# Robot arm with friction stir welding head

**Who needs it and why**
- Public railway workshops and naval yards weld long aluminium panels on gantry machines that fill a hall. They want a six-axis industrial robot arm that does this work and also handles the panels.
- They buy by tender. Bearings, seals and screws must follow open standards, so that spares can be tendered separately.

**Targets**
- Payload 360 kg, welding head included, anywhere in reach. Its centre of mass lies within 250 mm of the flange's centre.
- Wrist centre reaches 2.4 m from the base axis, over a full turn without a dead sector.
- Speed: 90°/s on five axes, 150°/s on the last.
- Repeatability ±0.2 mm.
- Welding out to 1.8 m: 7.5 kN downward steadily, 10 kN for the seconds of the plunge, 2 kN along the seam. That 2 kN may move the tool by 2 mm at most.
- Spindle: 7 kW continuous, 2,500 r/min. The tool runs at up to 500 °C.
- Mass 1,650 kg with head, without control cabinet.

**Must fit**
- Eight M20 floor anchors, at ±345/±255 and ±255/±345 mm from the base axis.
- Tool flange ISO 9409-1-160-11-M12.
- Separate 400 V control cabinet. The halls supply compressed air at 6 bar and chiller water at 3 bar.

**Surroundings**
- Indoors, 5 to 40 °C, with aluminium chips. No grease may reach the weld.

**Volume, cost and maker**
- 400 a year, at a works cost of €80,000 at most.
- The maker is a machine builder with its own iron foundry. It has no gear grinder, and there is no money for metal casting dies.

The designer's answer:

## What payload and weld ask of each axis

The payload weighs 360 × 9.81 = 3,530 N. It loads the arm downward; the weld pushes it up. I number the axes J1 (base) to J6 (flange).

The arm has J2 370 mm ahead of J1 and 950 above the floor, a 1,050 lower arm, a 1,250 forearm set 200 above the elbow, and the flange 270 beyond J5. With the lower arm at 76° and the forearm opened 68° from square to it, the wrist centre stands 370 + 1,019 + 1,266 = 2,655 mm out.

## Where to put the heavy drives

| Choice | Taken | Rejected, and why |
|---|---|---|
| Elbow drive | At the shoulder, through crank and link | Drive at the elbow: at 2.4 m reach J2 would hold 3,530 × 2.55 = 9,000 N m from the payload alone. The link splits this into 2,750 on J2 and 6,250 on J3 |
| Help against gravity | Spring balancer inside the lower arm, about 70 kg | Counterweight 0.6 m behind J2: 3,200 / (9.81 × 0.6) = 540 kg |
| Wrist motors | Behind the elbow | On the wrist: 3 × 14 kg × 9.81 × 1.25 m = 515 N m more on J3 |
| J1 hard stop | Swinging dog | Fixed dog: 32 mm of dog and 36 of post at 365 radius cost 11° of the turn |

The split lets J2 and J3 use the same type of motor, reducer and motor plate, which serves the cost limit.

| Axis | Needed, N m | Motor × ratio | Reducer rating | Top speed |
|---|---|---|---|---|
| J1 | 2 kN × 1.8 m = 3,600 | 40 × 217.5 = 8,700 | 4,900 | 110°/s |
| J2 | about 9,000, less 3,200 from the balancer | 40 × 228 = 9,120 | 7,000 | 105°/s |
| J3 | about 8,700 | 9,120 | 7,000, peak 17,500 | 100°/s |
| J4 | 3,530 × 0.52 = 1,840, plus about 100 for the hand | 14 × 218.5 = 3,060 | 2,400 | 110°/s |
| J5 | the same, 1,940 | 14 × 216 = 3,020 | 2,000 | 110°/s |
| J6 | 3,530 × 0.25 = 880 | 14 × 96.9 = 1,360 | 1,100 | 180°/s |

J3's worst case is a nearly level forearm with the load held straight ahead: 3,530 × (1.27 + 0.52) = 6,300 N m, plus an estimated 2,400 for forearm and wrist. Cycloidal reducers carry such peaks with little play, and their main bearings carry every joint but the elbow, helped by a second bearing at J2 and J5.

## A link that pulls hardest at full reach

The crank is 450 long. At full reach only 22° separates it from the link's line, so J3's peak torque pulls 17,500 / (0.45 × sin 22°) = 104 kN. Over the link's 80 × 50 section that is 26 MPa. The pins suffer more: the link's middle lies 24 mm outside the root of the Ø50 journal, which gives about 200 MPa. They are therefore 42CrMo4, shrunk into bosses faced on both sides and drawn home by six M12 each. Fatigue at the journal's root is still to be worked out.

## A lower arm that must not twist

A seam force of 2 kN acts 1.43 m ahead of J2 and twists the lower arm. An open channel is weak in twist, so a back wall closes it to a box from 240 to 572 mm above J2, as far as the moving clevis and forearm lever allow. I estimate 0.24 mrad per kN m: 2 × 1.43 × 0.24 × 1.43 = 1.0 mm at the tool. That is half the allowance for one casting.

The balancer swings inside this arm, between the elbow shaft and a post 130 mm above J2. At 76° its pull of about 25 kN has a lever of 129 mm, hence the 3,200 N m.

## Three drives through one forearm

Spur pairs turn three coaxial tubes of Ø52, 36 and 21. The inner two plug into the wrist by splines, so the wrist lifts off as one unit; the outer one ends in J4's reducer. J5 and J6 continue through bevel gears. The spur gears run at up to 19 m/s, so their flanks are ground after hardening. The shop can't do this and sends them out; bevel gears are bought as lapped sets.

## Heat and chips at the spindle

An 8 kW motor loses about 900 W. Blown air would bring chips in, so water runs through six channels round the stator. At 1.5 l/min it warms by 900 / (0.025 × 4,190) = 9 K.

The stirring tool is H13, tempered at 560 °C, 60 K above the hottest weld. Between its flutes the pin's root has a Ø6.1 core; 2 kN at half of its 5 mm length gives 5,000 / 22.3 = 224 MPa of bending, reversed at every turn.

## What is cast, turned and cut

Four hundred a year don't repay dies, so the large pieces are sand cast. That asks for 1.2° of draft, 3 mm of stock on machined faces, and cores with a way out.

| Pieces | Material | Process |
|---|---|---|
| Base, turret, arms, crank, link, wrist housings | Ductile iron | Sand cast, milled |
| J5 cover, hose retractor shells | Aluminium A356 | Sand cast, milled |
| Pins, drive tubes, spindle shaft | 42CrMo4 | Turned, ground |
| Spur gears | 16MnCr5 | Hobbed, hardened, ground |
| Spindle housing, cooling jacket, adapter | Aluminium 6061-T6 | Turned |
| Nose cap, retainer, stop parts | C45 | Turned or milled |
| Stirring tool | H13 | Turned, fluted, hardened |
| Brackets | S235 | Laser-cut, some bent |

Motors, reducers, bearings, seals, force sensor, conduit and clamps are bought.

## Cables and hoses

The robot's harness rises through a Ø96 tube in J1, climbs inside the lower arm and loops to the wrist motors. Spindle power, sensor signal and water share this tube, then leave the turret and run outside in conduit. A spring retractor on the forearm pays out up to 250 mm as the wrist turns.

## Building and servicing it

Lower arm and crank go between the turret's cheeks together. The shoulder reducers then follow from outside, their Ø395 flanges passing the Ø400 bores. A stop nut holds the balancer's springs while it is fitted, so the elbow shaft goes in unloaded. Forearm, link, drive tubes and the bench-built wrist follow, then the head. The base's panel closes last. Each gearbox has grease plugs.

## Check against the brief

The model that follows still has the old shoulder reducers and two odd-sized seals, and lacks an air hose. All of these hold up its release, as do the sums still open and the buyer's answers on mass and on whole reducers.

| Target | Verdict |
|---|---|
| 360 kg anywhere | Missed as continuous duty: J3 needs 8,700 N m against 7,000, though half its peak. With the load hanging straight below the wrist it needs about 6,900. Both shoulder reducers must become a type rated for at least 9,600 N m, a tenth above the partly estimated 8,700, so that they still match; mass, price and the cheek bores may grow. The motors' 9,120 leaves only 5% for friction, so their heating must be checked. J5's 1,940 is only 3% under its 2,000 and rests on an estimate for the hand. That weight must be taken from the model; if it takes more than 160 N m, J5 needs a stronger reducer too |
| 2.4 m reach, full turn | Met: 2,655 mm, ±185° |
| Speeds | Met: 100°/s or more against 90, and 180°/s against 150 |
| ±0.2 mm repeatability | To be tested |
| Weld forces | Missed in one direction. J3 sees at most 12,700 N m in the plunge, under peak. On seams across the arm or outward, the steady 9,500, less about 3,400 from the weight of forearm, wrist and head, is within rating. Welding toward the base with the forearm 30° down takes 7.5 × 1.18 − 3.2 + 2 × 1.28 = 8.2 kN m against 7. The stronger reducers will cover this; the check of the motors' heating must include long seams. J4 and J5 see 2 kN × 0.83 m = 1,660 N m, within rating |
| 2 mm under 2 kN | To be tested; the lower arm takes about 1 mm, and the give of reducers, bearings, forearm and wrist must first be added to it |
| Spindle 7 kW, 2,500 r/min | Met by rating: 8 kW, 3,000 r/min, provided that the cooling water reaches its 1.5 l/min |
| Tool at 500 °C | To be tested, once the pin's hot fatigue at its flutes and the heat reaching the nose bearings are calculated |
| 1,650 kg | Missed: the parts add up to about 1,875 kg, 14% over. Thinner castings would cost stiffness, so the buyer must be asked whether the halls can take this and the heavier reducers |
| Anchors, flange, 400 V | Met: eight Ø24 holes on the given centres, and 400 V motors. The flange's rim has the standard's Ø200, where Ø224 would stand 12 mm too far out all round. This leaves (200 − 160 − 12) / 2 = 14 mm outside the M12 threads |
| Panel handling, 6 bar air | Missed: an air hose for a gripper isn't in the model yet and must be added |
| 3 bar water | To be tested: at 1.5 l/min, some 14 m of hose with a 4 mm bore take about 2.3 bar, which leaves little for fittings and channels. If their summed loss exceeds the remaining 0.7 bar, the hoses need a wider bore |
| 5 to 40 °C, chips, no grease at the weld | To be tested; every gearbox is sealed |
| Standard spares | Met for separate bearings and screws, and for the nose seal, which runs on Ø80 because ISO 6194 lists no 85 × 100. The elbow seals are listed there too, those of J1 and J4 in DIN 3760. Missed for the link and hand seals, whose sizes neither standard lists; the reducers hold their own. These two must change to listed sizes, which are wider, and the room for their seats has to be worked out; the buyer must say whether reducers may be tendered whole |
| 400 a year | Not shown: the processes suit this number, but the hours in foundry and machine shop have to be counted |
| €80,000 | Not costed; the matching shoulder drives and the sand castings serve it, but parts and labour must be priced before release |

Two trade-offs remain. The outside hoses limit J4 and J6 to about half a turn each way. The wrist's flange screws sit behind its drum and need an angled key.

design.py (build123d, millimetres) builds the pieces and their assembly, and ends with product, the parts list, where each made piece names the folder of its shop programs. Its other words: bodies: what moves as one, the first standing still; joins: how the copies of a body hold; joints: a tree, each at 0 in the pose drawn; stops: copies that meet at the end of a range; loops: pins that close a linkage; couples: gears, screws, belts and cables; followers: pushed along until they touch; springs: their two ends; cables: drawn only; order: each copy with the way it comes from, and how far; show: about six seconds of the product at work; stands: false if it is held, hung or bolted down; mounted: what a wall, door or bench holds; pushed: stays until it is moved on; yearly: how many are made in a year; spec: the ratings, loads, sizes and flows of such a product; drives: what moves each axis; tools: tool points with their payload; harnesses: wires and cables with their ends, holds and runs, cut to length. Part 1 of 6:

FILE: design.py
"""Six-axis parallel-link robot for 360 kg, with a friction stir welding head and its dress pack."""

import math
from functools import cache
from typing import NamedTuple

from build123d import *


# ---------------------------------------------------------------- axes and pose
J2_OUT, J2_HIGH = 370, 950
ARM_LENGTH, CRANK_LENGTH = 1050, 450
ELBOW_RISE, FOREARM_LENGTH, FLANGE_OUT = 200, 1250, 270
LEAN, DROOP, ROLL, BEND = 10, 17, 4, 73  # J2 forward, J3 below level, J4, J5 downward
POST_RISE = 130  # balancer pin above J2

# Each of these turns a piece's z to one side of its link
UP, DOWN, NEAR, FAR = Location(), Rot(180, 0, 0), Rot(90, 0, 0), Rot(-90, 0, 0)
AHEAD, BACK = Plane.YZ.location, Plane.YZ.location * Rot(0, 180, 0)

SHOULDER = Pos(J2_OUT, 0, J2_HIGH)
ELBOW = Pos(0, 0, ARM_LENGTH)
TAIL = Pos(-CRANK_LENGTH, 0, 0)
SPINE = Pos(0, 0, ELBOW_RISE)
ARM = SHOULDER * Rot(0, LEAN, 0)
CRANK = SHOULDER * Rot(0, DROOP, 0)
LINK = CRANK * TAIL * Rot(0, LEAN - DROOP, 0)
FORE = ARM * ELBOW * Rot(0, DROOP - LEAN, 0)
SHAFTS = FORE * SPINE * AHEAD
WRIST = FORE * SPINE * Pos(FOREARM_LENGTH, 0, 0) * Rot(ROLL, 0, 0)
HAND = WRIST * Rot(0, BEND - 90, 0)
TOOL = HAND * DOWN * Pos(0, 0, FLANGE_OUT)
POST = SHOULDER * Pos(0, 0, POST_RISE)
PULL = FORE.position - POST.position
BALANCER = Pos(FORE.position) * Rot(0, math.degrees(math.atan2(PULL.X, PULL.Z)), 0) * DOWN
CLEVIS = BALANCER * Pos(0, 0, PULL.length) * DOWN

# ---------------------------------------------------------------- shop sizes
DRAFT, STOCK, LEAD_IN, BACKLASH = 1.2, 3, 0.8, 0.06
SNUG, TIGHT, SHRUNK = 0.012, 0.03, 0.07  # over size on the shaft's diameter: k5, pressed, shrunk in
SLIP, RUN, PILOT = 0.04, 0.08, 0.16  # under size: located, running, large pilots
GEAR_GRADE = 5  # ISO 1328: the spur gears run at up to 19 m/s, so their flanks are ground after hardening
FLOAT = 1  # end room of a ring that floats, or that a nut sets
PITCH = {3: 0.5, 4: 0.7, 5: 0.8, 6: 1, 8: 1.25, 10: 1.5, 12: 1.75, 16: 2, 20: 2.5}
CLEAR = {3: 3.4, 4: 4.5, 5: 5.5, 6: 6.6, 8: 9, 10: 11, 12: 13.5, 16: 17.5, 20: 24}
DOWEL_LONG, DOWEL_OUT = 30, 12  # what stands out of a reducer's carrier
KEY_WIDE, KEY_HIGH, KEY_LONG, KEY_SUNK = 6, 4, 14, 2.5  # DIN 6885-3
SHRUNK_BORE = {20: 19.98, 35.8: 35.76, 51.8: 51.76}  # gears that go on warm
BELOW, ABOVE = (Align.CENTER, Align.CENTER, Align.MAX), (Align.CENTER, Align.CENTER, Align.MIN)


class Holes(NamedTuple):
    """Like holes; z of each place points out of the metal. Kinds: drill, spot (flat floor), ream, tap (blind), tap through."""
    at: list
    d: float
    depth: float
    kind: str = "drill"
    pitch: float = 0


class Cut(NamedTuple):
    """Metal milled off a casting, from a floor at `at` up by depth. Kinds: face, bore, groove and spigot (rings), flat (outer x inner)."""
    kind: str
    at: Location
    outer: float
    inner: float
    depth: float = STOCK


class Gear(NamedTuple):
    module: float
    teeth: int
    start: float
    end: float
    bore: float
    key_wide: float
    key_top: float
    hub: float = 0
    back: tuple = ()  # corners from the bore out to the first face, if it is stepped
    front: tuple = ()  # and from the second face in to the bore


class Motor(NamedTuple):
    square: float
    length: float
    pilot: float
    shaft: float
    shaft_long: float
    key: float
    circle: float
    bolt: int
    socket: float


class Reducer(NamedTuple):
    """z = 0 is the flange's seat; the case runs from -spigot_long to case_long, the carrier's face lies at long, or on its nose at the spigot's end."""
    flange: float
    flange_long: float
    spigot: float
    spigot_long: float
    case: float
    case_long: float
    carrier: float
    long: float
    bore: float
    closed: bool = False
    nose: float = 0


def on(side, z):
    return side * Pos(0, 0, z)


def spin(angle):
    return Rot(0, 0, angle)


def ring(face, circle, count, start=0.0, step=None):
    return [face * spin(start + k * (step or 360 / count)) * Pos(circle / 2, 0, 0) for k in range(count)]


def spots(face, points):
    return [face * Pos(u, v, 0) for u, v in points]


def grid(face, us, vs):
    return spots(face, [(u, v) for u in us for v in vs])


def moved(places, frame=UP, z=0.0):
    return [frame * on(at, z) for at in places]


def each(frames, pattern, z=0.0):
    return [at for frame in frames for at in moved(pattern, frame, z)]


def hub_hole(gear):
    """A motor's pinion slides on over the key; a set screw opposite keeps it there."""
    return Holes([Pos(0, 0, 9) * on(BACK, gear.hub / 2)], 6, (gear.hub - gear.bore) / 2 + 1, "tap through")


def grease_way(at, depth):
    """A drilling whose mouth takes an M10 plug."""
    return Holes([at], 10, 12, "tap"), Holes([at], 6, depth)


def socket_screws(long):
    return grid(UP, (-16, 16), (-long / 2 - 5, long / 2 + 5))


def mirrored(half):
    """A profile and its image beyond z = 0."""
    return half + [(p[0], -p[1], *p[2:]) for p in reversed(half) if p[1]]


# ---------------------------------------------------------------- bought drives, insides
MAIN_MOTOR = Motor(174, 285, 114.3, 35, 60, 10, 200, 12, 40)
WRIST_MOTOR = Motor(130, 228, 110, 24, 45, 8, 145, 8, 24)
MOTOR_FLANGE, ENCODER_CAP = 18, 40
J1_GEARING = Reducer(590, 30, 510, 15, 516, 122, 470, 138, 141)
MAIN_GEARING = Reducer(395, 25, 335, 9, 335, 72, 290, 85, 57, closed=True)
J4_GEARING = Reducer(290, 22, 230, 10, 246, 86, 215, 95, 65)
J5_GEARING = Reducer(244, 18, 196, 26, 180, 62, 156, 60, 30, nose=128)
J5_NOSE, J5_PILOT = 34, 80
J6_GEARING = Reducer(228, 32, 180, 10, 180, 52, 150, 58, 31)

# ---------------------------------------------------------------- base
BASE_SIDE, BASE_FOOT, BASE_HIGH, BASE_BACK = 780, 40, 210, 440
J1_SEAT = on(UP, BASE_HIGH)
PANEL = on(BACK, BASE_BACK) * Pos(0, 100, 0)
PANEL_THICK, BRIDGE_X, BRIDGE_TOP = 4, -190, 44
SIZE_10B, SIZE_24B = 73, 120  # heavy-duty bulkhead housings, with four M4 at 83 x 32 and 130 x 32
SIGNAL_SPOT, MOTOR_SPOT, BATTERY_SPOT = grid(UP, (-120, -55, 112), (0,))
PROCESS_SOCKETS = {"power": Pos(2, 36, 0), "signal": Pos(2, -8, 0), "water 1": Pos(42, 20, 0), "water 2": Pos(42, -20, 0)}
BATTERY_SCREWS, EARTH_SPOT = grid(BATTERY_SPOT, (0,), (-50, 50)), Pos(2, -52, 0)
PANEL_SCREWS = grid(UP, (-178, 0, 178), (-84, 84))
J1_CASE_BOLTS = ring(UP, 552, 24, 7.5)
ANCHORS = [spin(a) * at for a in (0, 90, 180, 270) for at in spots(on(UP, BASE_FOOT), [(345, 255), (255, 345)])]
# J1's hard stop: a dog that swings under the turret is caught between this post and a lug, a degree past either end of the range
STOP_SEAT, STOP_BOLTS, STOP_FLANGE = Pos(-365, 0, BASE_HIGH), ring(UP, 100, 4, 45), 22
BASE_CUTS = [Cut("flat", DOWN * Pos(-25, 0, 0), 840, 790), Cut("face", J1_SEAT, 610, 500), Cut("face", STOP_SEAT, 146, 0), Cut("bore", on(J1_SEAT, -42), J1_GEARING.spigot, 504, 42)]
BASE_HOLES = [Holes(ANCHORS, CLEAR[20], BASE_FOOT), Holes(ANCHORS, 44, 2, "spot"), Holes(moved(J1_CASE_BOLTS, J1_SEAT) + moved(STOP_BOLTS, STOP_SEAT), 16, 29, "tap"),
              Holes(moved(PANEL_SCREWS, PANEL), 6, 12, "tap")]

# ---------------------------------------------------------------- turret
TURRET_UNDER, TURRET_FLOOR = 340, 400
CHEEK_R, CHEEK_IN, CHEEK_OUT, CHEEK_BORE = 255, 240, 292, 400
TURRET_HALF, TURRET_WALL, TURRET_SILL = 280, 16, 765
TURRET_ROWS = [(380, -90, 470, 190), (510, -45, 505, 160), (640, 25, 538, 105), (770, 85, 574, 45), (900, 126, 612, 12)]  # height, back, front, corner
POST_HALF, BALANCER_PIN_D = 18, 40
POST_SIDE = [(150, 390), (465, 390), (548, 700), (372, 700, 30), (300, 800, 60), (416, 1020, 80), (416, 1126, 44), (324, 1126, 44), (318, 1040, 40), (150, 760, 200)]
CENTRE_GEAR = Gear(3, 90, 0, 26, 140, 14, 73.8)
J1_PINION = Gear(3, 24, 26, 54, MAIN_MOTOR.shaft, MAIN_MOTOR.key, 20.8, 58)
J1_MOTOR_WAY = -45
J1_MOTOR_PAD = spin(J1_MOTOR_WAY) * Pos(CENTRE_GEAR.module * (CENTRE_GEAR.teeth + J1_PINION.teeth) / 2, 0, TURRET_FLOOR + 15)
J1_MOTOR_BOLTS = ring(J1_MOTOR_PAD, MAIN_MOTOR.circle, 4, 45)
J1_PAD_D, J1_PAD_FACED = MAIN_MOTOR.circle, 203  # the motor's seat reaches out to its bolts
# Of sixteen places the post covers one, which takes the dowel, and the pinion another. Two heads are sunk under the motor's flange
J1_PLACES, J1_BOLT_SEAT = ring(UP, 400, 16), TURRET_FLOOR - STOCK
J1_DOWEL, J1_FLOOR_BOLTS, J1_PAD_BOLTS = J1_PLACES[:1], J1_PLACES[1:13], J1_PLACES[13::2]
J1_CARRIER_BOLTS = J1_FLOOR_BOLTS + J1_PAD_BOLTS
CHEEK_BOLTS = ring(UP, 440, 12, 15)
MAST = Pos(-68, 0, TURRET_FLOOR)
MAST_THICK, MAST_WIDE, MAST_FOOT, MAST_HIGH = 4, 90, 65, 280
MAST_SCREWS, MAST_SLOT, MAST_TIE = grid(UP, (-40,), (-22, 22)), (16, 30, 3), 240
TURRET_TABS = [Pos(232, -7, 901) * Rot(0, 31, 0) * BACK * spin(180),
               Pos(49, -TURRET_HALF, 680) * Rot(0, 25, 0) * BACK * spin(180), Pos(49, TURRET_HALF, 680) * Rot(0, 25, 0) * BACK]
TAB_SCREWS = grid(UP, (0,), (-10, 10))
TUBE_D = 110
J1_PORTS = spots(on(UP, TURRET_FLOOR), [(0, 110), (-60, -95)])  # grease in and out
CHEEK_LUGS = ring(SHOULDER * on(NEAR, 14 - CHEEK_IN), 458, 3, -32, 32)
CHEEK_BOSSES = grid(SHOULDER * on(AHEAD, CHEEK_R + 14), (-272,), (-20, 36))
DOG_SEAT, DOG_SWING, DOG_LONG, DOG_HALF, DOG_THICK = Pos(450, 0, 366) * DOWN, 45, 166, 16, 24.4
DOG_PLAN = [(x, y, DOG_HALF - 1) for x, y in ((DOG_HALF, -DOG_HALF), (DOG_HALF, DOG_HALF), (-DOG_LONG, DOG_HALF), (-DOG_LONG, -DOG_HALF))]
DOG_PIVOT = (20, 25)  # shoulder of an ISO 7379 screw
DOG_HOLES = [Holes([on(UP, DOG_THICK)], DOG_PIVOT[0], DOG_THICK, "ream")]
J1_SEAL, J1_SEAL_SEAT = (105, 130, 12), 22
TURRET_CUTS = [
    *(cut for side in (NEAR, FAR) for cut in (Cut("face", SHOULDER * on(side, CHEEK_OUT), 520, 390), Cut("bore", SHOULDER * on(side, CHEEK_IN - 1), CHEEK_BORE, 394, CHEEK_OUT - CHEEK_IN + 1))),
    Cut("face", on(DOWN, -TURRET_UNDER), 524, 458), Cut("face", on(DOWN, -TURRET_UNDER - 8), 446, 280), Cut("bore", on(DOWN, -TURRET_UNDER - 8), J1_GEARING.carrier, 464, 8),
    Cut("bore", on(DOWN, -TURRET_FLOOR - 1), TUBE_D, 104, 19), Cut("bore", J1_MOTOR_PAD * on(DOWN, -4), MAIN_MOTOR.pilot, 108, 71),
    Cut("bore", POST * on(NEAR, -POST_HALF - 1), 50, 44, 2 * POST_HALF + 1), Cut("face", DOG_SEAT, 48, 0)]
TURRET_CLAMPING = [Holes(moved(spots(UP, [(-120, -246), (-120, 246), (340, -190), (340, 190)]), z=TURRET_FLOOR), 9, 31),  # drains and clamping holes
                   Holes(spots(on(NEAR, POST_HALF), [(250, 860), (300, 830), (350, 1000), (310, 940)]), 9, 2 * POST_HALF)]
J1_BOLT_ROWS = [(J1_FLOOR_BOLTS, TURRET_FLOOR + STOCK), (J1_PAD_BOLTS, J1_MOTOR_PAD.position.Z + STOCK)]  # places, and the top of the metal as cast
J1_SPOT_FACES = [Holes(moved(places, z=top), 26, top - J1_BOLT_SEAT, "spot") for places, top in J1_BOLT_ROWS]
TURRET_HOLES = [
    Holes([at for side in (NEAR, FAR) for at in moved(CHEEK_BOLTS, SHOULDER * side, CHEEK_OUT)], 16, 33, "tap"), Holes(J1_PORTS, 10, 18, "tap through"),
    *(Holes([at * DOWN for at in moved(places, z=TURRET_UNDER + 8)], CLEAR[16], top - TURRET_UNDER - 8) for places, top in J1_BOLT_ROWS),
    Holes(moved(J1_DOWEL, DOWN, -TURRET_UNDER - 8), 10, DOWEL_OUT + 2, "ream"), Holes(J1_MOTOR_BOLTS, 12, 21, "tap"),
    Holes(moved(MAST_SCREWS, MAST) + CHEEK_BOSSES, 8, 11, "tap"), Holes(each(TURRET_TABS, TAB_SCREWS), 6, 12, "tap"), Holes([DOG_SEAT], 16, 26, "tap")]

# ---------------------------------------------------------------- shoulder
MAIN_SEAT = 215  # reducer flanges from the middle
MAIN_CASE_BOLTS, MAIN_CARRIER_BOLTS = ring(UP, 366, 20, 9), ring(UP, 256, 20)
PLATE_R, PLATE_RIM, PLATE_HIGH = 242, 26, 43
PLATE_RECESS = MAIN_SEAT + MAIN_GEARING.long - CHEEK_OUT
GUARD_SCREWS, SHOULDER_BRACKET_SCREWS = ring(UP, 376, 2, 134, 11), ring(UP, 376, 2, -14, 28)
GUARD_TURNS, GUARD_TIP = (0, 90), spots(UP, [(-226, 192)])
PLATE_BOSSES = SHOULDER_BRACKET_SCREWS + [spin(a) * at for a in GUARD_TURNS for at in GUARD_SCREWS]
PLATE_DRAINS = ring(on(UP, PLATE_RIM + STOCK), 328, 2, 100)
PLATE_JACKS = ring(UP, 440, 2) + ring(UP, 456, 2, 30)
PLATE_PORTS, GREASE_ROOM = ring(on(UP, PLATE_HIGH), 202, 2, 90, 90), (222, 4)  # grease in and out
INPUT_HOLE = Holes([Pos(0, 0, 98) * on(BACK, 28)], 6, 11.5)
PLATE_CUTS = [
    Cut("face", on(DOWN, 10), 412, 340), Cut("spigot", DOWN, 492, CHEEK_BORE - PILOT, 10), Cut("bore", on(DOWN, -PLATE_RECESS), MAIN_GEARING.carrier, 100, PLATE_RECESS),
    Cut("bore", on(DOWN, -PLATE_RECESS - GREASE_ROOM[1]), GREASE_ROOM[0], 100, GREASE_ROOM[1]),
    Cut("face", on(UP, PLATE_HIGH), 410, 100), Cut("face", on(UP, PLATE_RIM), 492, 408), Cut("bore", on(UP, PLATE_RECESS - 1), MAIN_MOTOR.pilot, 106, PLATE_HIGH - PLATE_RECESS + 1)]
PLATE_HOLES = [
    Holes(moved(CHEEK_BOLTS, z=PLATE_RIM), CLEAR[16], PLATE_RIM), Holes(moved(MAIN_CARRIER_BOLTS, z=PLATE_HIGH), CLEAR[16], PLATE_HIGH),
    Holes(ring(on(UP, PLATE_HIGH), MAIN_MOTOR.circle, 4, 45), 12, 21, "tap"), Holes(moved(PLATE_BOSSES, z=PLATE_HIGH), 8, 16, "tap"),
    Holes(PLATE_PORTS, 10, PLATE_HIGH - PLATE_RECESS - GREASE_ROOM[1], "tap through"), Holes(PLATE_DRAINS, 10, PLATE_RIM + STOCK, "tap through"),
    Holes(moved(PLATE_JACKS, z=PLATE_RIM), 10, PLATE_RIM, "tap through")]

# ---------------------------------------------------------------- lower arm
ARM_HALF, ARM_WALL, FORK_HALF, BOSS_OUT, BOSS_R = 165, 16, 128, 230, 84
FOOT_FLANGE_R, LEG_IN, LEG_OUT = 205, 42, 76
ARM_SIDE = [(-92, 1140, 85), (67, 1140, 85), (226, 560, 900), (194, 220, 600), (194, -194, 192), (-194, -194, 192), (-194, 95, 190), (-68, 235, 120), (-72, 600, 2000)]
ARM_FRONT = [(-186, -260), (LEG_OUT, -260), (LEG_OUT, 225, 250), (ARM_HALF, 490, 500), (ARM_HALF, 1200), (-ARM_HALF, 1200), (-ARM_HALF, 380, 900), (-186, 160, 500)]
ARM_ROOM_SIDE = [(-280, 1010), (80, 1010), (208, 558, 880), (176, 220, 600), (176, -40), (280, -64), (280, -260), (-280, -260)]
ARM_ROOM_FRONT = [(-166, -270), (LEG_IN, -270), (LEG_IN, 180, 250), (ARM_HALF - ARM_WALL, 493, 480), (ARM_HALF - ARM_WALL, 850), (FORK_HALF, 920), (FORK_HALF, 1020),
                  (-FORK_HALF, 1020), (-FORK_HALF, 920), (ARM_WALL - ARM_HALF, 850), (ARM_WALL - ARM_HALF, 380), (-166, 160)]
ARM_NOTCH = [(-FORK_HALF, 1200), (-FORK_HALF, 972, 30), (-62, 896, 30), (62, 896, 30), (FORK_HALF, 972, 30), (FORK_HALF, 1200)]
ARM_PAD = 184
ARM_BRACKET_SCREWS = spots(UP, [(-77, 719), (15, 668)])
ARM_BOSSES = moved(ARM_BRACKET_SCREWS + spots(UP, [(-11, 810), (77, 757), (-15, 305), (66, 296), (139, 266)]), on(NEAR, ARM_PAD))
TAB_SEATS = [on(BACK, back) * Pos(y, z, 0) for back, y, z in ((36, 150, 214), (74, 146, 676))]
# The arm is a closed box between the sweeps of clevis and tail lever, and a frame at each end keeps the box square. Above it two webs close the front
# corners as tubes, and beads stiffen the back edges. It twists 0.24 mrad per kN m, with under 100 MPa at J1's peak torque
BACK_ROWS = [(240, 166, 45, (-42, 70)), (300, 170, 45, (-42, 92)), (450, 226, 102, (-63, 145)), (520, 207, 102, (-63, 157)), (620, 186, 102, (-63, 159))]  # height, ridge, its radius, far root
BACK_ROOT, BACK_WALL = (-63, -160), 17  # the wall is measured fore and aft
BEAD_IN, BEAD_SPAN = 134, (440, 930)
BEAD_PLAN = [(-190, 200), (-190, BEAD_IN), (-42, BEAD_IN, 30), (60, 200)]
BACK_MOUTH = [(-BEAD_IN, 700), (-BEAD_IN, 572, 45), (BEAD_IN, 572, 45), (BEAD_IN, 700)]
WEB_ROWS, WEB_THICK = [(500, (-6, 156), (222, 26)), (880, (-10, 156), (128, 44))], 10  # height, and where it meets flank and belly
ARM_FRAMES, FRAME_THICK = [(240, (252, 60, 29), (70, 50, 24)), (558, (304, 184, 91), (56, 36, 17))], 14  # height, and the ways for balancer and cable
CABLE_WAY, HAND_HOLE = Pos(-20, -120, 0), Pos(0, -80, 390) * BACK  # the hand hole leads to the balancer's rod and stop nut
ARM_KNOBS = [Pos(-94, 0, 965), Pos(-76, 0, 343)]
ELBOW_NIPPLES = grid(ELBOW * on(BACK, BOSS_R + 0.5), (217, -217), (0,))
ELBOW_BEARING, LEG_BEARING = (70, 125, 41), (100, 150, 24)  # 33214 and 6020
ELBOW_SEAT, ELBOW_D, ELBOW_SEAL = 168, 80, (75, 100, 10)
EAR_BORES = (82, 78)  # near and far: each land of the elbow shaft passes clear through the bores before its own
CAP_SCREWS = ring(UP, 148, 4, 45)
ARM_CUTS = [
    Cut("face", on(NEAR, MAIN_SEAT), 420, 320), Cut("bore", on(NEAR, MAIN_SEAT - 10), MAIN_GEARING.spigot, 324, 10),
    Cut("bore", on(FAR, LEG_OUT - 26 - FLOAT), LEG_BEARING[1], 138, 26 + FLOAT),
    *(cut for side in (NEAR, FAR) for cut in (Cut("face", ELBOW * on(side, BOSS_OUT), 176, 112), Cut("bore", ELBOW * on(side, ELBOW_SEAT), ELBOW_BEARING[1], 94, BOSS_OUT - ELBOW_SEAT),
                                             Cut("bore", ELBOW * on(side, ELBOW_SEAT - 14), ELBOW_SEAL[1], 94, 14)))]
ARM_CLAMPING = [Holes(ARM_BOSSES[2:] + [on(at, -ARM_PAD - ARM_HALF) * DOWN for at in ARM_BOSSES[2:]], 9, 105)]  # on through the far wall
ARM_HOLES = [
    Holes(moved(MAIN_CASE_BOLTS, NEAR, MAIN_SEAT), 16, 29, "tap"), Holes(moved(ARM_BOSSES[:2], z=STOCK), 40, STOCK, "spot"), Holes(ARM_BOSSES, 12, 16, "tap"),
    Holes([at for side in (NEAR, FAR) for at in moved(CAP_SCREWS, ELBOW * side, BOSS_OUT)], 6, 12, "tap"), Holes(each(TAB_SEATS, TAB_SCREWS), 6, 12, "tap"),
    Holes(ELBOW_NIPPLES, 6, 23, "tap through"), Holes([Pos(193, 54, 30) * AHEAD], 10, 14, "tap")]

# ---------------------------------------------------------------- crank and link
LEVER_IN, LEVER_OUT, LEVER_R = 80, 120, 60
# Each link pin is shrunk into a boss that is faced on both sides, and six bolts through an end plate draw its collar onto the lever with 420 kN.
# The collar would lift at 7700 N m; the link gives it 4100 at J3's peak torque and full reach
PIN_D, PIN_BOSS, PIN_BOSS_IN, PIN_PLATE_D, PIN_PLATE_THICK, PIN_BOLTS = 70, 108, 66, 86, 22, ring(UP, 46, 6)
PIN_BUTT = PIN_BOSS_IN + FLOAT
PIN_CUTS = [Cut("face", TAIL * on(FAR, LEVER_OUT), 146, 60), Cut("bore", TAIL * on(FAR, PIN_BOSS_IN - 4), PIN_D, PIN_D - 2 * STOCK, LEVER_OUT - PIN_BOSS_IN + 4),
            Cut("face", TAIL * on(NEAR, -PIN_BOSS_IN), PIN_BOSS + 6, 60)]
CRANK_PARTING = on(NEAR, -(LEVER_IN + LEVER_OUT) / 2)
CRANK_CUTS = [
    Cut("face", on(FAR, MAIN_SEAT), 420, 140), Cut("bore", on(FAR, MAIN_SEAT - 10), MAIN_GEARING.spigot, 140, 10),
    Cut("face", on(NEAR, 26 - LEG_OUT), 124, 0), Cut("spigot", on(NEAR, 2 - LEG_OUT), 124, LEG_BEARING[0] + TIGHT, 24), *PIN_CUTS]
CRANK_CLAMPING = [Holes(spots(on(FAR, LEVER_OUT), [(-240, -35), (-240, 35), (-360, -30), (-360, 30)]), 9, LEVER_OUT - LEVER_IN)]
CRANK_HOLES = [Holes(moved(MAIN_CASE_BOLTS, FAR, MAIN_SEAT), 16, 32, "tap through")]
EYE_R, EYE_IN, EYE_OUT, LINK_MID = 68, 122, 192, 156
LINK_BEARING, LINK_SEAL, LINK_SHIM, LINK_SEATS = (50, 90, 25), (90, 110, 7.5), (52, 65, 1), (132, 161)  # 32210
LINK_ROWS = [(0, 54), (150, 48), (300, 40), (750, 40), (900, 46), (ARM_LENGTH, 54)]  # along, half width
LINK_CAP_SCREWS = ring(UP, 114, 4, 45)
LINK_CUTS = [cut for end in (UP, ELBOW) for cut in (
    Cut("face", end * on(FAR, EYE_OUT), 146, 76), Cut("bore", end * on(FAR, LINK_SEATS[1]), LINK_BEARING[1], 80, EYE_OUT - LINK_SEATS[1]),
    Cut("face", end * on(NEAR, -EYE_IN), 146, 76), Cut("bore", end * on(NEAR, -EYE_IN - LINK_SEAL[2]), LINK_SEAL[1], 72, LINK_SEAL[2]),
    Cut("bore", end * on(NEAR, -LINK_SEATS[0] - LINK_BEARING[2]), LINK_BEARING[1], 80, LINK_SEATS[0] + LINK_BEARING[2] - EYE_IN - LINK_SEAL[2]))]
LINK_HOLES = [Holes([at for end in (UP, ELBOW) for at in moved(LINK_CAP_SCREWS, end * FAR, EYE_OUT)], 6, 12, "tap")]

# ---------------------------------------------------------------- balancer, inside
CASE_R, CASE_LONG, ROD_D, ROD_START, ROD_LONG = 85, 600, 36, 100, 695
HEAD_THREAD, HEAD_PILOT, HEAD_SPIGOT, HEAD_RIM = 156, (157, 4), 18, 12  # the head screws in, so that no flange stands out toward the arm's back wall
EYE_HALF = 30
EYE_BUSH, POST_BUSH, ROD_BUSH = (ELBOW_D, 90, 100), (BALANCER_PIN_D, 50, 36), (ROD_D, 44, 60)
EYE_SPACER = (EYE_BUSH[1] + 1, 101, 57.8)  # rests on the bush's end; sawn to the gap that the casting leaves
EYE_NIPPLE = Pos(0, 0, 24) * on(BACK, 62)
# Run up its thread, the stop nut takes the springs' pull, so that pin and elbow shaft go in and out unloaded. In use it stands 2 short of the head's nearest approach
STOP_NUT, STOP_NUT_AT, STOP_THREAD = (35, 52, 8), 198, (180, 212)
KEEPER_SCREWS = grid(UP, (-29, 29), (0,))
OUTER_SPRING, INNER_SPRING = (144, 22), (94, 14)  # outside, wire; shot-peened and preset, they pull 10 to 25 kN with under 700 MPa of shear
SPRING_SEAT = CASE_LONG - HEAD_SPIGOT
SPRING_FITTED = SPRING_SEAT - (PULL.length - ROD_START - ROD_LONG)
CASE_MOUTH = [(HEAD_PILOT[0] / 2 + LEAD_IN, 0), (HEAD_PILOT[0] / 2, -LEAD_IN), (HEAD_PILOT[0] / 2, -5), (HEAD_THREAD / 2, -5), (HEAD_THREAD / 2, -21),
              (HEAD_THREAD / 2 - 1, -21), (HEAD_THREAD / 2 - 1, -25)]
CASE_CUTS = [Cut("bore", on(NEAR, -EYE_HALF - 1), EYE_BUSH[1], 84, 2 * EYE_HALF + 1), Cut("face", on(UP, CASE_LONG), 176, 142)]
CASE_HOLES = [Holes([EYE_NIPPLE], 6, 27, "tap through")]

# ---------------------------------------------------------------- forearm
EAR_IN, EAR_OUT, TUBE_R = 88, 122, 88
GEARBOX_BACK, GEARBOX_COVER, J4_SEAT = 150, 22, 880
CASING_ROWS = [(-70, 92, 342, EAR_OUT, 20, 104), (20, 70, 322, EAR_OUT, 16, 100), (110, 74, 305, 116, 26, 96), (190, 100, 294, 101, 62, 90), (270, 111, 289, 89, 84, 84)]  # along, under, top, half width, corners
CASING_ROOM = [(-46, 96, 316, 102, 14, 90), (20, 94, 304, 102, 14, 86), (108, 96, 289, 98, 18, 82), (180, 118, 278, 78, 60, 76)]
GEARBOX_SIDE = [(60, -122, 40), (205, -70, 24), (205, 75, 24), (70, 205, 24)]
MOTOR_SPREAD = 135
J4_BEARING, MIDDLE_BEARING, CORE_BEARING, STUB_BEARING, SMALL_BEARING = (65, 90, 13), (50, 72, 12), (20, 37, 9), (17, 30, 7), (20, 42, 12)
SPLINES = {4: (1, 49), 5: (1, 33), 6: (0.8, 17)}  # module and teeth of the drive shafts' involute splines
SPLINE_TIP, SPLINE_BORE = ({axis: module * (teeth / 2 + k) for axis, (module, teeth) in SPLINES.items()} for k in (1, -1))  # radii
SPLINE_LONG, SPLINE_FLOAT, SPLINE_PLAY = 28, 2, 0.06
RELIEF_R, RELIEF_PAST, RELIEF_DEEP = 10, 5, 3.4  # the round groove in which the hob runs out
# Each wheel's hub runs in a ball bearing in the wheel before it; a shim under the cover's bearing sets the end play of the row
WHEEL_WIDE, WHEEL_SPLINES, WHEEL_LONG = 19, {4: (25, 36), 5: (9, 21)}, {4: 60, 5: 48}
WHEEL_HUBS = {4: J4_BEARING[0] + SNUG, 5: MIDDLE_BEARING[0] + SNUG}
WHEEL_SEATS = {4: MIDDLE_BEARING[1] - SNUG, 5: CORE_BEARING[1] - SNUG}
TUBE_SEATS = {4: 51.8, 5: 35.8}


def wheel_hub(axis, collar, collar_end):
    hub, seat, step, end = WHEEL_HUBS[axis] / 2, SHRUNK_BORE[TUBE_SEATS[axis]] / 2, WHEEL_SPLINES[axis][1], WHEEL_LONG[axis]
    return (collar, WHEEL_WIDE), (collar, collar_end), (hub, collar_end), (hub, end, 0.6), (seat, end, 0.4), (seat, step), (SPLINE_BORE[axis], step)


WRIST_WHEELS = {
    4: Gear(2, 95, 0, WHEEL_WIDE, SHRUNK_BORE[TUBE_SEATS[4]], 0, 0, front=wheel_hub(4, 36, 29),
            back=((SPLINE_BORE[4], WHEEL_SPLINES[4][0]), (27, WHEEL_SPLINES[4][0]), (27, 13), (32, 13),
                  (32, MIDDLE_BEARING[2]), (WHEEL_SEATS[4] / 2, MIDDLE_BEARING[2]), (WHEEL_SEATS[4] / 2, 0, 0.6))),
    5: Gear(2, 90, 0, WHEEL_WIDE, SHRUNK_BORE[TUBE_SEATS[5]], 0, 0, front=wheel_hub(5, 28, 24),
            back=((SPLINE_BORE[5], CORE_BEARING[2]), (WHEEL_SEATS[5] / 2, CORE_BEARING[2]), (WHEEL_SEATS[5] / 2, 0, 0.6))),
    6: Gear(2, 85, 0, WHEEL_WIDE, SHRUNK_BORE[20], KEY_WIDE, 11.7, front=((13, WHEEL_WIDE), (13, 24), (SHRUNK_BORE[20] / 2, 24, 0.6)))}
WHEEL_PLANES = {4: -98, 5: -122, 6: -146}
PINION_START = 7
WRIST_PINIONS = {axis: Gear(2, MOTOR_SPREAD - WRIST_WHEELS[axis].teeth, x + 164, x + 184, WRIST_MOTOR.shaft, WRIST_MOTOR.key, 15.3, 44) for axis, x in WHEEL_PLANES.items()}
MOTOR_SPOTS = {4: (-MOTOR_SPREAD, 0), 5: (0, MOTOR_SPREAD), 6: (MOTOR_SPREAD, 0)}
COVER_SCREWS = spots(UP, [(s * u, v) for s in (1, -1) for u, v in ((35, -108), (110, -82), (165, 82), (84, 160))])
COVER_DOWELS = spots(UP, [(-72, -96), (128, 126)])
J4_CASE_BOLTS, J4_CARRIER_BOLTS, J4_DOWEL = ring(UP, 268, 12, 15), ring(UP, 190, 24, 7.5), ring(UP, 150, 1, 90)
# A steel plate with a lip seal closes J4's grease bath toward the hollow forearm. Grease goes in behind the reducer, and out through the wrist's flange
J4_SEAL, SEAL_PLATE_D, SEAL_PLATE_AT, J4_SEAL_AT, J4_HUB = (62, 85, 10), 218, J4_SEAT - 36, J4_SEAT - 26, 32
SEAL_PLATE_WEB, SEAL_PLATE_RECESS, SEAL_PLATE_SHRUNK = 3, 210, 0.1
J4_INLET = SPINE * Pos(J4_SEAT - 20, 0, 0) * on(FAR, 147)
TOP_PADS, PAD_HIGH = (316, 477, 651), 300
SIDE_PAD = on(NEAR, EAR_OUT + 12) * Pos(35, 178, 0)
SIDE_PAD_HOLE, *SIDE_PAD_SCREWS = grid(SIDE_PAD, (-28, -6, 22), (0,))
GEARBOX_PORTS = grid(SPINE * on(AHEAD, -44), (-158, 158), (0,))
PLATE_SCREWS = grid(UP, (-118,), (-25, 35))
# The link pulls beside the tail lever; a haunch inside takes that bending, and is sloped to clear the balancer
LEVER_SIDE = [(-60, -76), (-60, 72), (-CRANK_LENGTH - LEVER_R, LEVER_R - 2, 56), (-CRANK_LENGTH - LEVER_R, 2 - LEVER_R, 56)]
HAUNCH_PLAN = [(-50, 0), (-200, 0), (-388, PIN_BOSS_IN - STOCK), (-414, PIN_BOSS_IN - STOCK), (-414, LEVER_OUT), (-50, LEVER_OUT)]
BALANCER_NEAREST, BALANCER_ROOM = Rot(0, -15, 0), [(-90, -200), (EAR_IN, -200), (EAR_IN, 40), (38, 90), (-90, 90)]
FOREARM_CUTS = [
    Cut("flat", SPINE * on(BACK, GEARBOX_BACK) * Pos(0, 42, 0), 420, 332), Cut("bore", SPINE * on(BACK, 56), J4_BEARING[1], 82, 20),
    Cut("face", SPINE * on(AHEAD, J4_SEAT), 340, 210), Cut("bore", SPINE * on(AHEAD, J4_SEAT - 12), J4_GEARING.spigot, 216, 12),
    Cut("bore", SPINE * on(AHEAD, SEAL_PLATE_AT), SEAL_PLATE_D, 186, J4_SEAT - 12 - SEAL_PLATE_AT),
    Cut("face", on(NEAR, EAR_OUT + 0.5), 100, 60), Cut("bore", on(NEAR, EAR_IN - 1), EAR_BORES[0], 72, EAR_OUT - EAR_IN + 1.5),
    Cut("bore", on(FAR, EAR_IN - 1), EAR_BORES[1], 72, EAR_OUT - EAR_IN + 3), *PIN_CUTS]
FOREARM_HOLES = [
    Holes(moved(COVER_SCREWS, SPINE * BACK, GEARBOX_BACK), 8, 16, "tap"), Holes(moved(J4_CASE_BOLTS, SPINE * AHEAD, J4_SEAT), 12, 21, "tap"),
    Holes(grid(on(UP, PAD_HIGH), TOP_PADS, (-40, 40)), 10, 14, "tap"), Holes(SIDE_PAD_SCREWS, 10, 14, "tap"), Holes([SIDE_PAD_HOLE], 6, 12, "tap"),
    Holes(moved(PLATE_SCREWS, NEAR, LEVER_OUT), 6, 15, "tap"), Holes(moved(COVER_DOWELS, SPINE * BACK, GEARBOX_BACK), 8, 11, "ream"), *grease_way(J4_INLET, 40)]
FOREARM_CLAMPING = [Holes(spots(on(FAR, LEVER_OUT), [(-165, 45), (-215, 45), (-265, 50), (-350, 74)]), 9, LEVER_OUT - EAR_IN), Holes(GEARBOX_PORTS, 10, 32, "tap through")]
COVER_CUTS = [
    Cut("flat", DOWN * Pos(0, -42, 0), 420, 336), Cut("bore", on(DOWN, -12), SMALL_BEARING[1], 0, 12),
    Cut("flat", on(UP, GEARBOX_COVER) * Pos(0, 42, 0), 420, 336), *(Cut("bore", Pos(u, v, -0.5), WRIST_MOTOR.pilot, 102, GEARBOX_COVER + 0.5) for u, v in MOTOR_SPOTS.values())]
COVER_HOLES = [
    Holes(moved(COVER_SCREWS, z=GEARBOX_COVER), CLEAR[8], GEARBOX_COVER), Holes(moved(COVER_SCREWS, z=GEARBOX_COVER), 15, 5, "spot"), Holes([at * DOWN for at in COVER_SCREWS], 12, 5, "spot"),
    Holes([at for u, v in MOTOR_SPOTS.values() for at in ring(Pos(u, v, GEARBOX_COVER), WRIST_MOTOR.circle, 4, 45)], 8, 14, "tap"), Holes([on(DOWN, -12)], 36, 2, "spot"),
    Holes(moved(COVER_DOWELS, z=GEARBOX_COVER), 8, GEARBOX_COVER, "ream")]

# ---------------------------------------------------------------- wrist
WRIST_BACK, WRIST_FLANGE, DRUM_R, DRUM_NEAR, DRUM_FAR, NECK_FLAT = 280, 44, 116, 92, 63, 57
J5_CASE_BOLTS = [at for k, at in enumerate(ring(UP, 222, 18, 25)) if k % 3]
J5_COVER_BOLTS, J5_CARRIER_BOLTS = ring(UP, 222, 6, 25), ring(UP, 110, 16)
SUPPORT_BEARING, SUPPORT_AT, HAND_SEAL = (150, 190, 20), 34, (160, 190, 8)
SUPPORT_END = SUPPORT_AT + SUPPORT_BEARING[2]
# Both input pinions run in one cartridge, which is set on the bench; these lengths count back from the wrist's centre
CARTRIDGE_D, CARTRIDGE_FRONT, NECK_SEAT, CARTRIDGE_SHIM, CARTRIDGE_END, SHANK_END = 84, 108, 240, 1, 249, 262
CARTRIDGE_SCREWS, PINION_BEARINGS, STUB_END = ring(UP, 100, 4, 45), (80, 190), 234
WRIST_CUTS = [
    Cut("face", on(NEAR, DRUM_NEAR), 252, 186), Cut("bore", on(NEAR, DRUM_NEAR - 36), J5_GEARING.spigot, 190, 36),
    Cut("face", on(FAR, DRUM_FAR), 236, 176), Cut("bore", on(FAR, SUPPORT_AT), SUPPORT_BEARING[1], 184, DRUM_FAR - SUPPORT_AT),
    Cut("face", on(BACK, WRIST_BACK), 280, 100), Cut("bore", on(BACK, WRIST_BACK - 5), J4_GEARING.carrier, 100, 5),
    Cut("face", on(BACK, NECK_SEAT), 118, 70), Cut("bore", on(BACK, NECK_SEAT - 74), CARTRIDGE_D, 78, 74)]
WRIST_PAD = on(NEAR, 129) * Pos(18 - WRIST_BACK, 0, 0)
WRIST_PORTS = [Rot(0, angle, 0) * on(UP, DRUM_R) for angle in (-20, 205)]  # grease in and out for J5 and the bevel gears
J4_OUTLET = Pos(18 - WRIST_BACK, 0, 0) * on(FAR, 125)
J4_COUNTERBORES = Holes(moved(J4_CARRIER_BOLTS, AHEAD, WRIST_FLANGE - WRIST_BACK), 18, 9, "spot")
WRIST_HOLES = [
    Holes(moved(J4_CARRIER_BOLTS, BACK, WRIST_BACK), CLEAR[10], WRIST_FLANGE + 1), Holes(moved(J4_DOWEL, BACK, WRIST_BACK - 5), 10, DOWEL_OUT + 2, "ream"),
    Holes(moved(J5_CASE_BOLTS, NEAR, DRUM_NEAR), 8, 18, "tap"), Holes(moved(J5_COVER_BOLTS, NEAR, DRUM_NEAR), 10, 18, "tap"), Holes(grid(WRIST_PAD, (0,), (-30, 30)), 8, 12, "tap"),
    Holes(WRIST_PORTS, 10, 22, "tap through"), Holes(moved(CARTRIDGE_SCREWS, BACK, NECK_SEAT), 6, 14, "tap"), *grease_way(J4_OUTLET, 65)]
J5_COVER_HIGH, J5_COVER_RIM = 55, 22
J5_COVER_PORT, J5_COVER_JACKS = Pos(-12, 0, J5_COVER_HIGH), ring(UP, 222, 2, 115)
J5_COVER_CUTS = [Cut("face", DOWN, 290, 180)]
J5_COVER_HOLES = [Holes(moved(J5_COVER_BOLTS, z=J5_COVER_HIGH), 20, J5_COVER_HIGH - J5_COVER_RIM, "spot"), Holes(moved(J5_COVER_JACKS, z=J5_COVER_HIGH), 12, J5_COVER_HIGH - 32, "spot"),
                  Holes(moved(J5_COVER_BOLTS, z=J5_COVER_RIM), CLEAR[10], J5_COVER_RIM), Holes([J5_COVER_PORT], 10, 10, "tap through"), Holes(moved(J5_COVER_JACKS, z=32), 8, 32, "tap through")]
J5_BEVELS, J6_BEVELS = (2.5, 24, 72, 16), (2.5, 20, 52, 12)  # module, teeth, teeth, face
BEVEL_SHIM, WHEEL_SHIM, CROWN_SHIM = (20.1, 28, 2.5), (140.2, 152, 2), (80.1, 88, 2)
J5_WHEEL_BACK, J5_WHEEL_KEY = 44, (20, 73.2)
CROWN_BEARING, CROWN_SEATS, CROWN_DOWELS = (80, 100, 10), (23, 67), ring(UP, 107, 2)
UPRIGHT_IN, UPRIGHT_OUT, UPRIGHT_R, UPRIGHT_BORE, FOOT_UNDER, FOOT_R, GEAR_PLATE = 65, 140, 75, 106, 168, 116, 12
CROWN_ROOM = (135, 86)  # bore, its end
COUNTER_SEATS, CIRCLIP_GROOVE, FINAL_END = (86, 129), (44.5, 1.85), 166
CIRCLIP_AT = COUNTER_SEATS[1] + SMALL_BEARING[2]
J6_WHEEL = Gear(2, 75, 0, 16, 28, 8, 17.3)
J6_PINION = Gear(2, 25, 0, 17, SHRUNK_BORE[20], KEY_WIDE, 11.7, front=((13.5, 17), (13.5, FINAL_END - CIRCLIP_AT), (SHRUNK_BORE[20] / 2, FINAL_END - CIRCLIP_AT, 0.6)))
COUNTER = Pos(0, J6_WHEEL.module * (J6_WHEEL.teeth + J6_PINION.teeth) / 2, 0)
J6_CASE_BOLTS, J6_CARRIER_BOLTS = ring(UP, 204, 10, -45, 30), ring(UP, 124, 12, 15)
HUB_SCREWS, GEAR_PLATE_SCREWS = ring(UP, 128, 10, 135, 30), grid(UP, (-46, 46), (-124,))
GEAR_PLATE_CUTS = [Cut("bore", on(UP, -0.5), J6_GEARING.spigot, J6_GEARING.spigot - 2, GEAR_PLATE + 0.5)]
GEAR_PLATE_DOWELS = ring(UP, 204, 2)
GEAR_PLATE_HOLES = [Holes(moved(GEAR_PLATE_DOWELS, z=GEAR_PLATE), 8, GEAR_PLATE, "ream")]
HUB_START, HUB_NUT_SEAT = CROWN_SEATS[1] + CROWN_BEARING[2] + CROWN_SHIM[2], UPRIGHT_OUT + 4
HUB_HEX, HEX_SPAN, HUB_DOWELS, HUB_JACKS = 68, (HUB_START - 0.5, UPRIGHT_OUT), ring(UP, 128, 2), ring(UP, 128, 2, 90)
J5_FLANGE = (J5_NOSE - DRUM_NEAR, J5_NOSE - DRUM_NEAR + 12)
HAND_CUTS = [
    Cut("flat", on(DOWN, FOOT_UNDER) * Pos(0, -14, 0), 244, 272), Cut("bore", COUNTER * on(DOWN, COUNTER_SEATS[0]), SMALL_BEARING[1], 37, 60),
    Cut("groove", COUNTER * on(DOWN, CIRCLIP_AT), CIRCLIP_GROOVE[0], SMALL_BEARING[1], CIRCLIP_GROOVE[1]),  # DIN 472
    Cut("face", on(FAR, UPRIGHT_OUT), 156, 96), Cut("bore", on(FAR, CROWN_ROOM[1] - 4), UPRIGHT_BORE, 100, UPRIGHT_OUT - CROWN_ROOM[1] + 4),
    Cut("face", on(NEAR, -SUPPORT_AT), 170, 126), Cut("bore", on(NEAR, -CROWN_ROOM[1]), CROWN_ROOM[0], 129, CROWN_ROOM[1] - SUPPORT_AT),
    Cut("spigot", on(NEAR, -SUPPORT_END), 170, SUPPORT_BEARING[0] + TIGHT, SUPPORT_BEARING[2]), Cut("spigot", on(NEAR, -UPRIGHT_IN), 180, HAND_SEAL[0], UPRIGHT_IN - SUPPORT_END)]
# J6's grease goes in at the pinion, and out beyond the final gear or, through the reducer, in the middle of the tool flange
J6_INLET, J6_OUTLET, FLANGE_OUTLET = COUNTER * Pos(0, 0, -156) * spin(-9) * on(BACK, 77), spin(200) * Pos(86, 0, -133.4) * Rot(0, 34, 0), on(UP, -8)
HAND_PORTS = [*grease_way(J6_INLET, 50), Holes([J6_OUTLET], 10, 22, "tap through")]
HAND_HOLES = [Holes(moved(J6_CASE_BOLTS + GEAR_PLATE_SCREWS, DOWN, FOOT_UNDER), 8, 13, "tap"), Holes(moved(HUB_SCREWS, FAR, UPRIGHT_OUT), 10, 17, "tap"),
              Holes(moved(HUB_DOWELS, FAR, UPRIGHT_OUT), 10, 20, "ream"), Holes(moved(GEAR_PLATE_DOWELS, DOWN, FOOT_UNDER), 8, 11, "ream")]
# Ground tubes: outside, bore, start, end. They plug into the wrist with end float, and carry torque only. The thinnest whirls at 2200 rpm or more, and runs at 1800
DRIVE_SHAFTS = {4: (52, 42, WHEEL_PLANES[4] + WHEEL_SPLINES[4][0], J4_SEAT + 16),
                5: (36, 25, WHEEL_PLANES[5] + 10, FOREARM_LENGTH - SHANK_END + SPLINE_LONG - SPLINE_FLOAT),
                6: (21, 12, -162, FOREARM_LENGTH - STUB_END + SPLINE_LONG - SPLINE_FLOAT)}
J6_JOURNAL = (CORE_BEARING[0] + SNUG, DRIVE_SHAFTS[6][2], WHEEL_PLANES[5] + CORE_BEARING[2])
# In front each shaft is centred in the one round it, so that none sags while the wrist is off. The J6 pinion's nose finds its shaft first,
# 8 later J5's teeth meet, and 8 after that J6's
GUIDE_BEARING, GUIDE_AT, GUIDE_BUSH, STAGGER, NOSE_PAST = (35, 47, 7), J4_SEAT + 78, (20, 26, 15), 8, 6

GUIDE_JOURNALS = {5: (GUIDE_BEARING[0] + SNUG, GUIDE_AT, DRIVE_SHAFTS[5][-1] - SPLINE_LONG - RELIEF_PAST), 6: (GUIDE_BUSH[0] - SLIP, DRIVE_SHAFTS[5][-1] - GUIDE_BUSH[2] - 4, DRIVE_SHAFTS[6][-1])}
BUSH_SEAT = (GUIDE_BUSH[1], DRIVE_SHAFTS[5][-1] - GUIDE_BUSH[2], DRIVE_SHAFTS[5][-1])
WHEEL_KEYS, COUNTER_KEYS = (-135,), (68, 156)

# ---------------------------------------------------------------- tool flange (ISO 9409-1-160-11-M12) and welding head
FLANGE_BOLTS, FLANGE_DOWEL = ring(UP, 160, 11, 30, 30), ring(UP, 160, 1)
SENSOR_TOP, SENSOR_UNDER, SPINDLE_TOP, SPINDLE_END, NOSE_END, HOLDER_END, TIP = 18, 42, 120, 385, 422, 520, 560
HOUSING_R, HOUSING_END, NOSE_FACE, CAP_R = 118, 391, 405, 121
SENSOR_BOLTS, CAP_BOLTS, SPINDLE_BOLTS = ring(UP, 268, 8, 22.5), ring(UP, 272, 6, 30), ring(UP, 214, 8, 22.5)
FRONT_BEARING, REAR_BEARING, NOSE_SEAL = (60, 110, 22), (50, 90, 20), (80, 100, 10)  # 7212 and 6210
# Both bearings sit in steel. The nose cap holds the pair, a retainer clamps their outer rings and backs the seal, and the top bearing floats in a shrunk-in liner
NOSE_PILOT, THRUST_SEAT, RETAINER_R, RETAINER_SEAT, RETAINER_GAP, SEAL_BACK = 94, SPINDLE_END - 2 * FRONT_BEARING[2], 73, SPINDLE_END + 4, 0.3, NOSE_FACE - 3
RETAINER_SCREWS, LINER_D, CAP_WEB, TOP_SEAT = ring(UP, 128, 6), 102, 100, 105
CAP_FLAT = 114
MANIFOLDS = [Pos(0, 0, z) * on(AHEAD, CAP_FLAT) for z in (70, 102)]
MANIFOLD_SIZE, MANIFOLD_SCREWS, MANIFOLD_PORT = (104, 31, 40), grid(UP, (-18, 18), (5,)), Pos(0, -5, 0)
MANIFOLD_INLET = MANIFOLD_PORT * Pos(MANIFOLD_SIZE[0] / 2, 0, 22) * Rot(0, 90, 0)
SPINDLE_SOCKET = Pos(0, 0, 82) * on(BACK, CAP_FLAT)
SPINDLE_VENTS = [spin(a) * Pos(0, 0, 350) * on(AHEAD, HOUSING_R) for a in (22, -22)]
LID_THREAD, LID_SEAT, LID_RING, PORT_RING = 176, 54, (168, 2.5), (7, 2)  # the lid closes the motor's room
# The stator is shrunk into a jacket. Water enters at the black manifold, runs down the housing's wall, climbs through six channels, changing sides at each rib,
# and leaves by the cap; the other manifold is its plugged test port. 1.5 l/min take the motor's 900 W of loss and keep the stator's back about 20 K over the inlet
STATOR_R, STATOR_SPAN = 90, (140, 285)
STATOR_SHRUNK, JACKET_PLAY = 0.25, 0.3  # the jacket still grips when hot; the stator swells it, which takes up most of its play in the housing
JACKET_R, JACKET_FOOT_R, JACKET_STEP, JACKET_SPAN = 98, 97, 282, (SPINDLE_TOP + 6, 315)  # the foot is smaller, so that its O-ring passes the ports untouched
CHANNELS, CHANNEL_WIDE, CHANNEL_PITCH, CHANNEL_DEEP = 6, 18, 23, 4.5
CHANNEL_MIDDLES = [153 + k * CHANNEL_PITCH for k in range(CHANNELS)]
JACKET_CORD, RING_GROOVE = 3, (4, 2.35)
RING_SEATS = [(JACKET_R, 132), (JACKET_FOOT_R, 291)]
JACKET_GROOVES = [*((JACKET_R, z, CHANNEL_WIDE, CHANNEL_DEEP) for z in CHANNEL_MIDDLES), *((*seat, *RING_GROOVE) for seat in RING_SEATS)]  # radius, middle, width, depth
WATER_D, WATER_R, RETURN_WAY, FEED_STEP = 6, 106, 45, 80
WATER_WAYS, WATER_PORTS = ring(on(UP, SPINDLE_TOP), 2 * WATER_R, 2, 0, RETURN_WAY), [at * MANIFOLD_PORT for at in MANIFOLDS]
WATER_OUTLET = spin(RETURN_WAY) * Pos(0, 0, WATER_PORTS[1].position.Z) * on(AHEAD, CAP_R)
# Slanted drillings from the housing's open ends join its two long ones to the last and the first channel
WATER_MOUTHS = [spin(a) * Pos(JACKET_R, 0, z) * Rot(0, tilt, 0) for a, z, tilt in ((0, CHANNEL_MIDDLES[-1], -45), (RETURN_WAY, CHANNEL_MIDDLES[0], -135))]
CROSSOVERS = [spin(180 * (k + 1)) * Pos(0, 0, z + CHANNEL_PITCH / 2) * on(AHEAD, JACKET_R) for k, z in enumerate(CHANNEL_MIDDLES[:-1])]
HOSE_LEG, HOSE_MOUTH = on(UP, 36) * NEAR, 22
STATOR_LOCKS, LOCK_DEPTH = [spin(a) * Pos(0, 0, 304) * on(AHEAD, HOUSING_R) for a in (180, 270)], 26  # set screws stand in the jacket's foot as pins
# The hose arm's block stands aside, so that the wrist passes it at the end of J5's range
ARM_BLOCK, ARM_BLOCK_SCREWS = DOWN, spots(UP, [(-109, -78), (-86, -101)])
ARM_BLOCK_PLAN, ARM_BLOCK_HIGH = [(-190, -157, 6), (-140, -157, 6), (-62, -104, 6), (-104, -62, 6), (-190, -126, 6)], 58
TOOL_ARM_D, TOOL_ARM_WALL, TOOL_ARM_START, TOOL_ARM_LONG, TOOL_CLAMP_OUT = 30, 5, 120, 220, 215
TOOL_ARM = Pos(-165, 0, -32)
ARM_LOCK = Pos(TOOL_ARM.position.X, -140, ARM_BLOCK_HIGH)

# ---------------------------------------------------------------- dress pack
CONDUIT_D, CONDUIT_GROOVE, CLAMP_FOOT, CLAMP_BORE = 80, 76, 68, 100
REDUCING_RING = (52, CONDUIT_D + 1, 10)  # grips the thinner conduit that comes from the turret
CLAMP_SCREWS = grid(on(AHEAD, CLAMP_FOOT), (-36, 36), (0,))
LATCH_SCREW = Pos(0, -59, 0) * on(BACK, 28)
BRACKET_THICK, CARRIER_THICK = 8, 6
UNION_THREAD, UNION_HALF, COUPLER_GLAND = 14, 20, Pos(0, 0, -52) * on(BACK, 46)
COUPLER_MOUNT, COUPLER_FRONT = (25, 1.5, 8), (23, 24)  # thread, pitch, end, and thread, end: the lock nut passes over the M23 x 1 that the plug screws onto
SHOULDER_CLAMP_X, ARM_CLAMP_AT, ELBOW_CLAMP_AT = 248, (-160, 776), (128, 376)
CARRIER_WEB, CARRIER_TOP, CARRIER_EDGES, CARRIER_SPAN = -76, 418, (56, 8), (280, 540)
RETRACTOR = Pos(0, -24, 490)
SHELL_R, SHELL_WALL, SHELL_LUG = 63, 5, 72
SHELL_BACK, SHELL_FRONT, SHELL_LUGS, SHELL_THROAT = -290, 570, (180, 490), 50
SHELL_BEAD = [(SHELL_R + out, SHELL_FRONT - back) for out, back in ((0, 30), (3, 26), (3, 14), (0, 10))]
SHELL_SCREWS = grid(UP, (-150, 140, 470), (-66, 66))
SHELL_FEET = grid(UP, (330, 490), (0,))
SLIDER_AT, SLIDER_STROKE, RETRACTOR_SPRING = 110, 250, (104, 6.3)
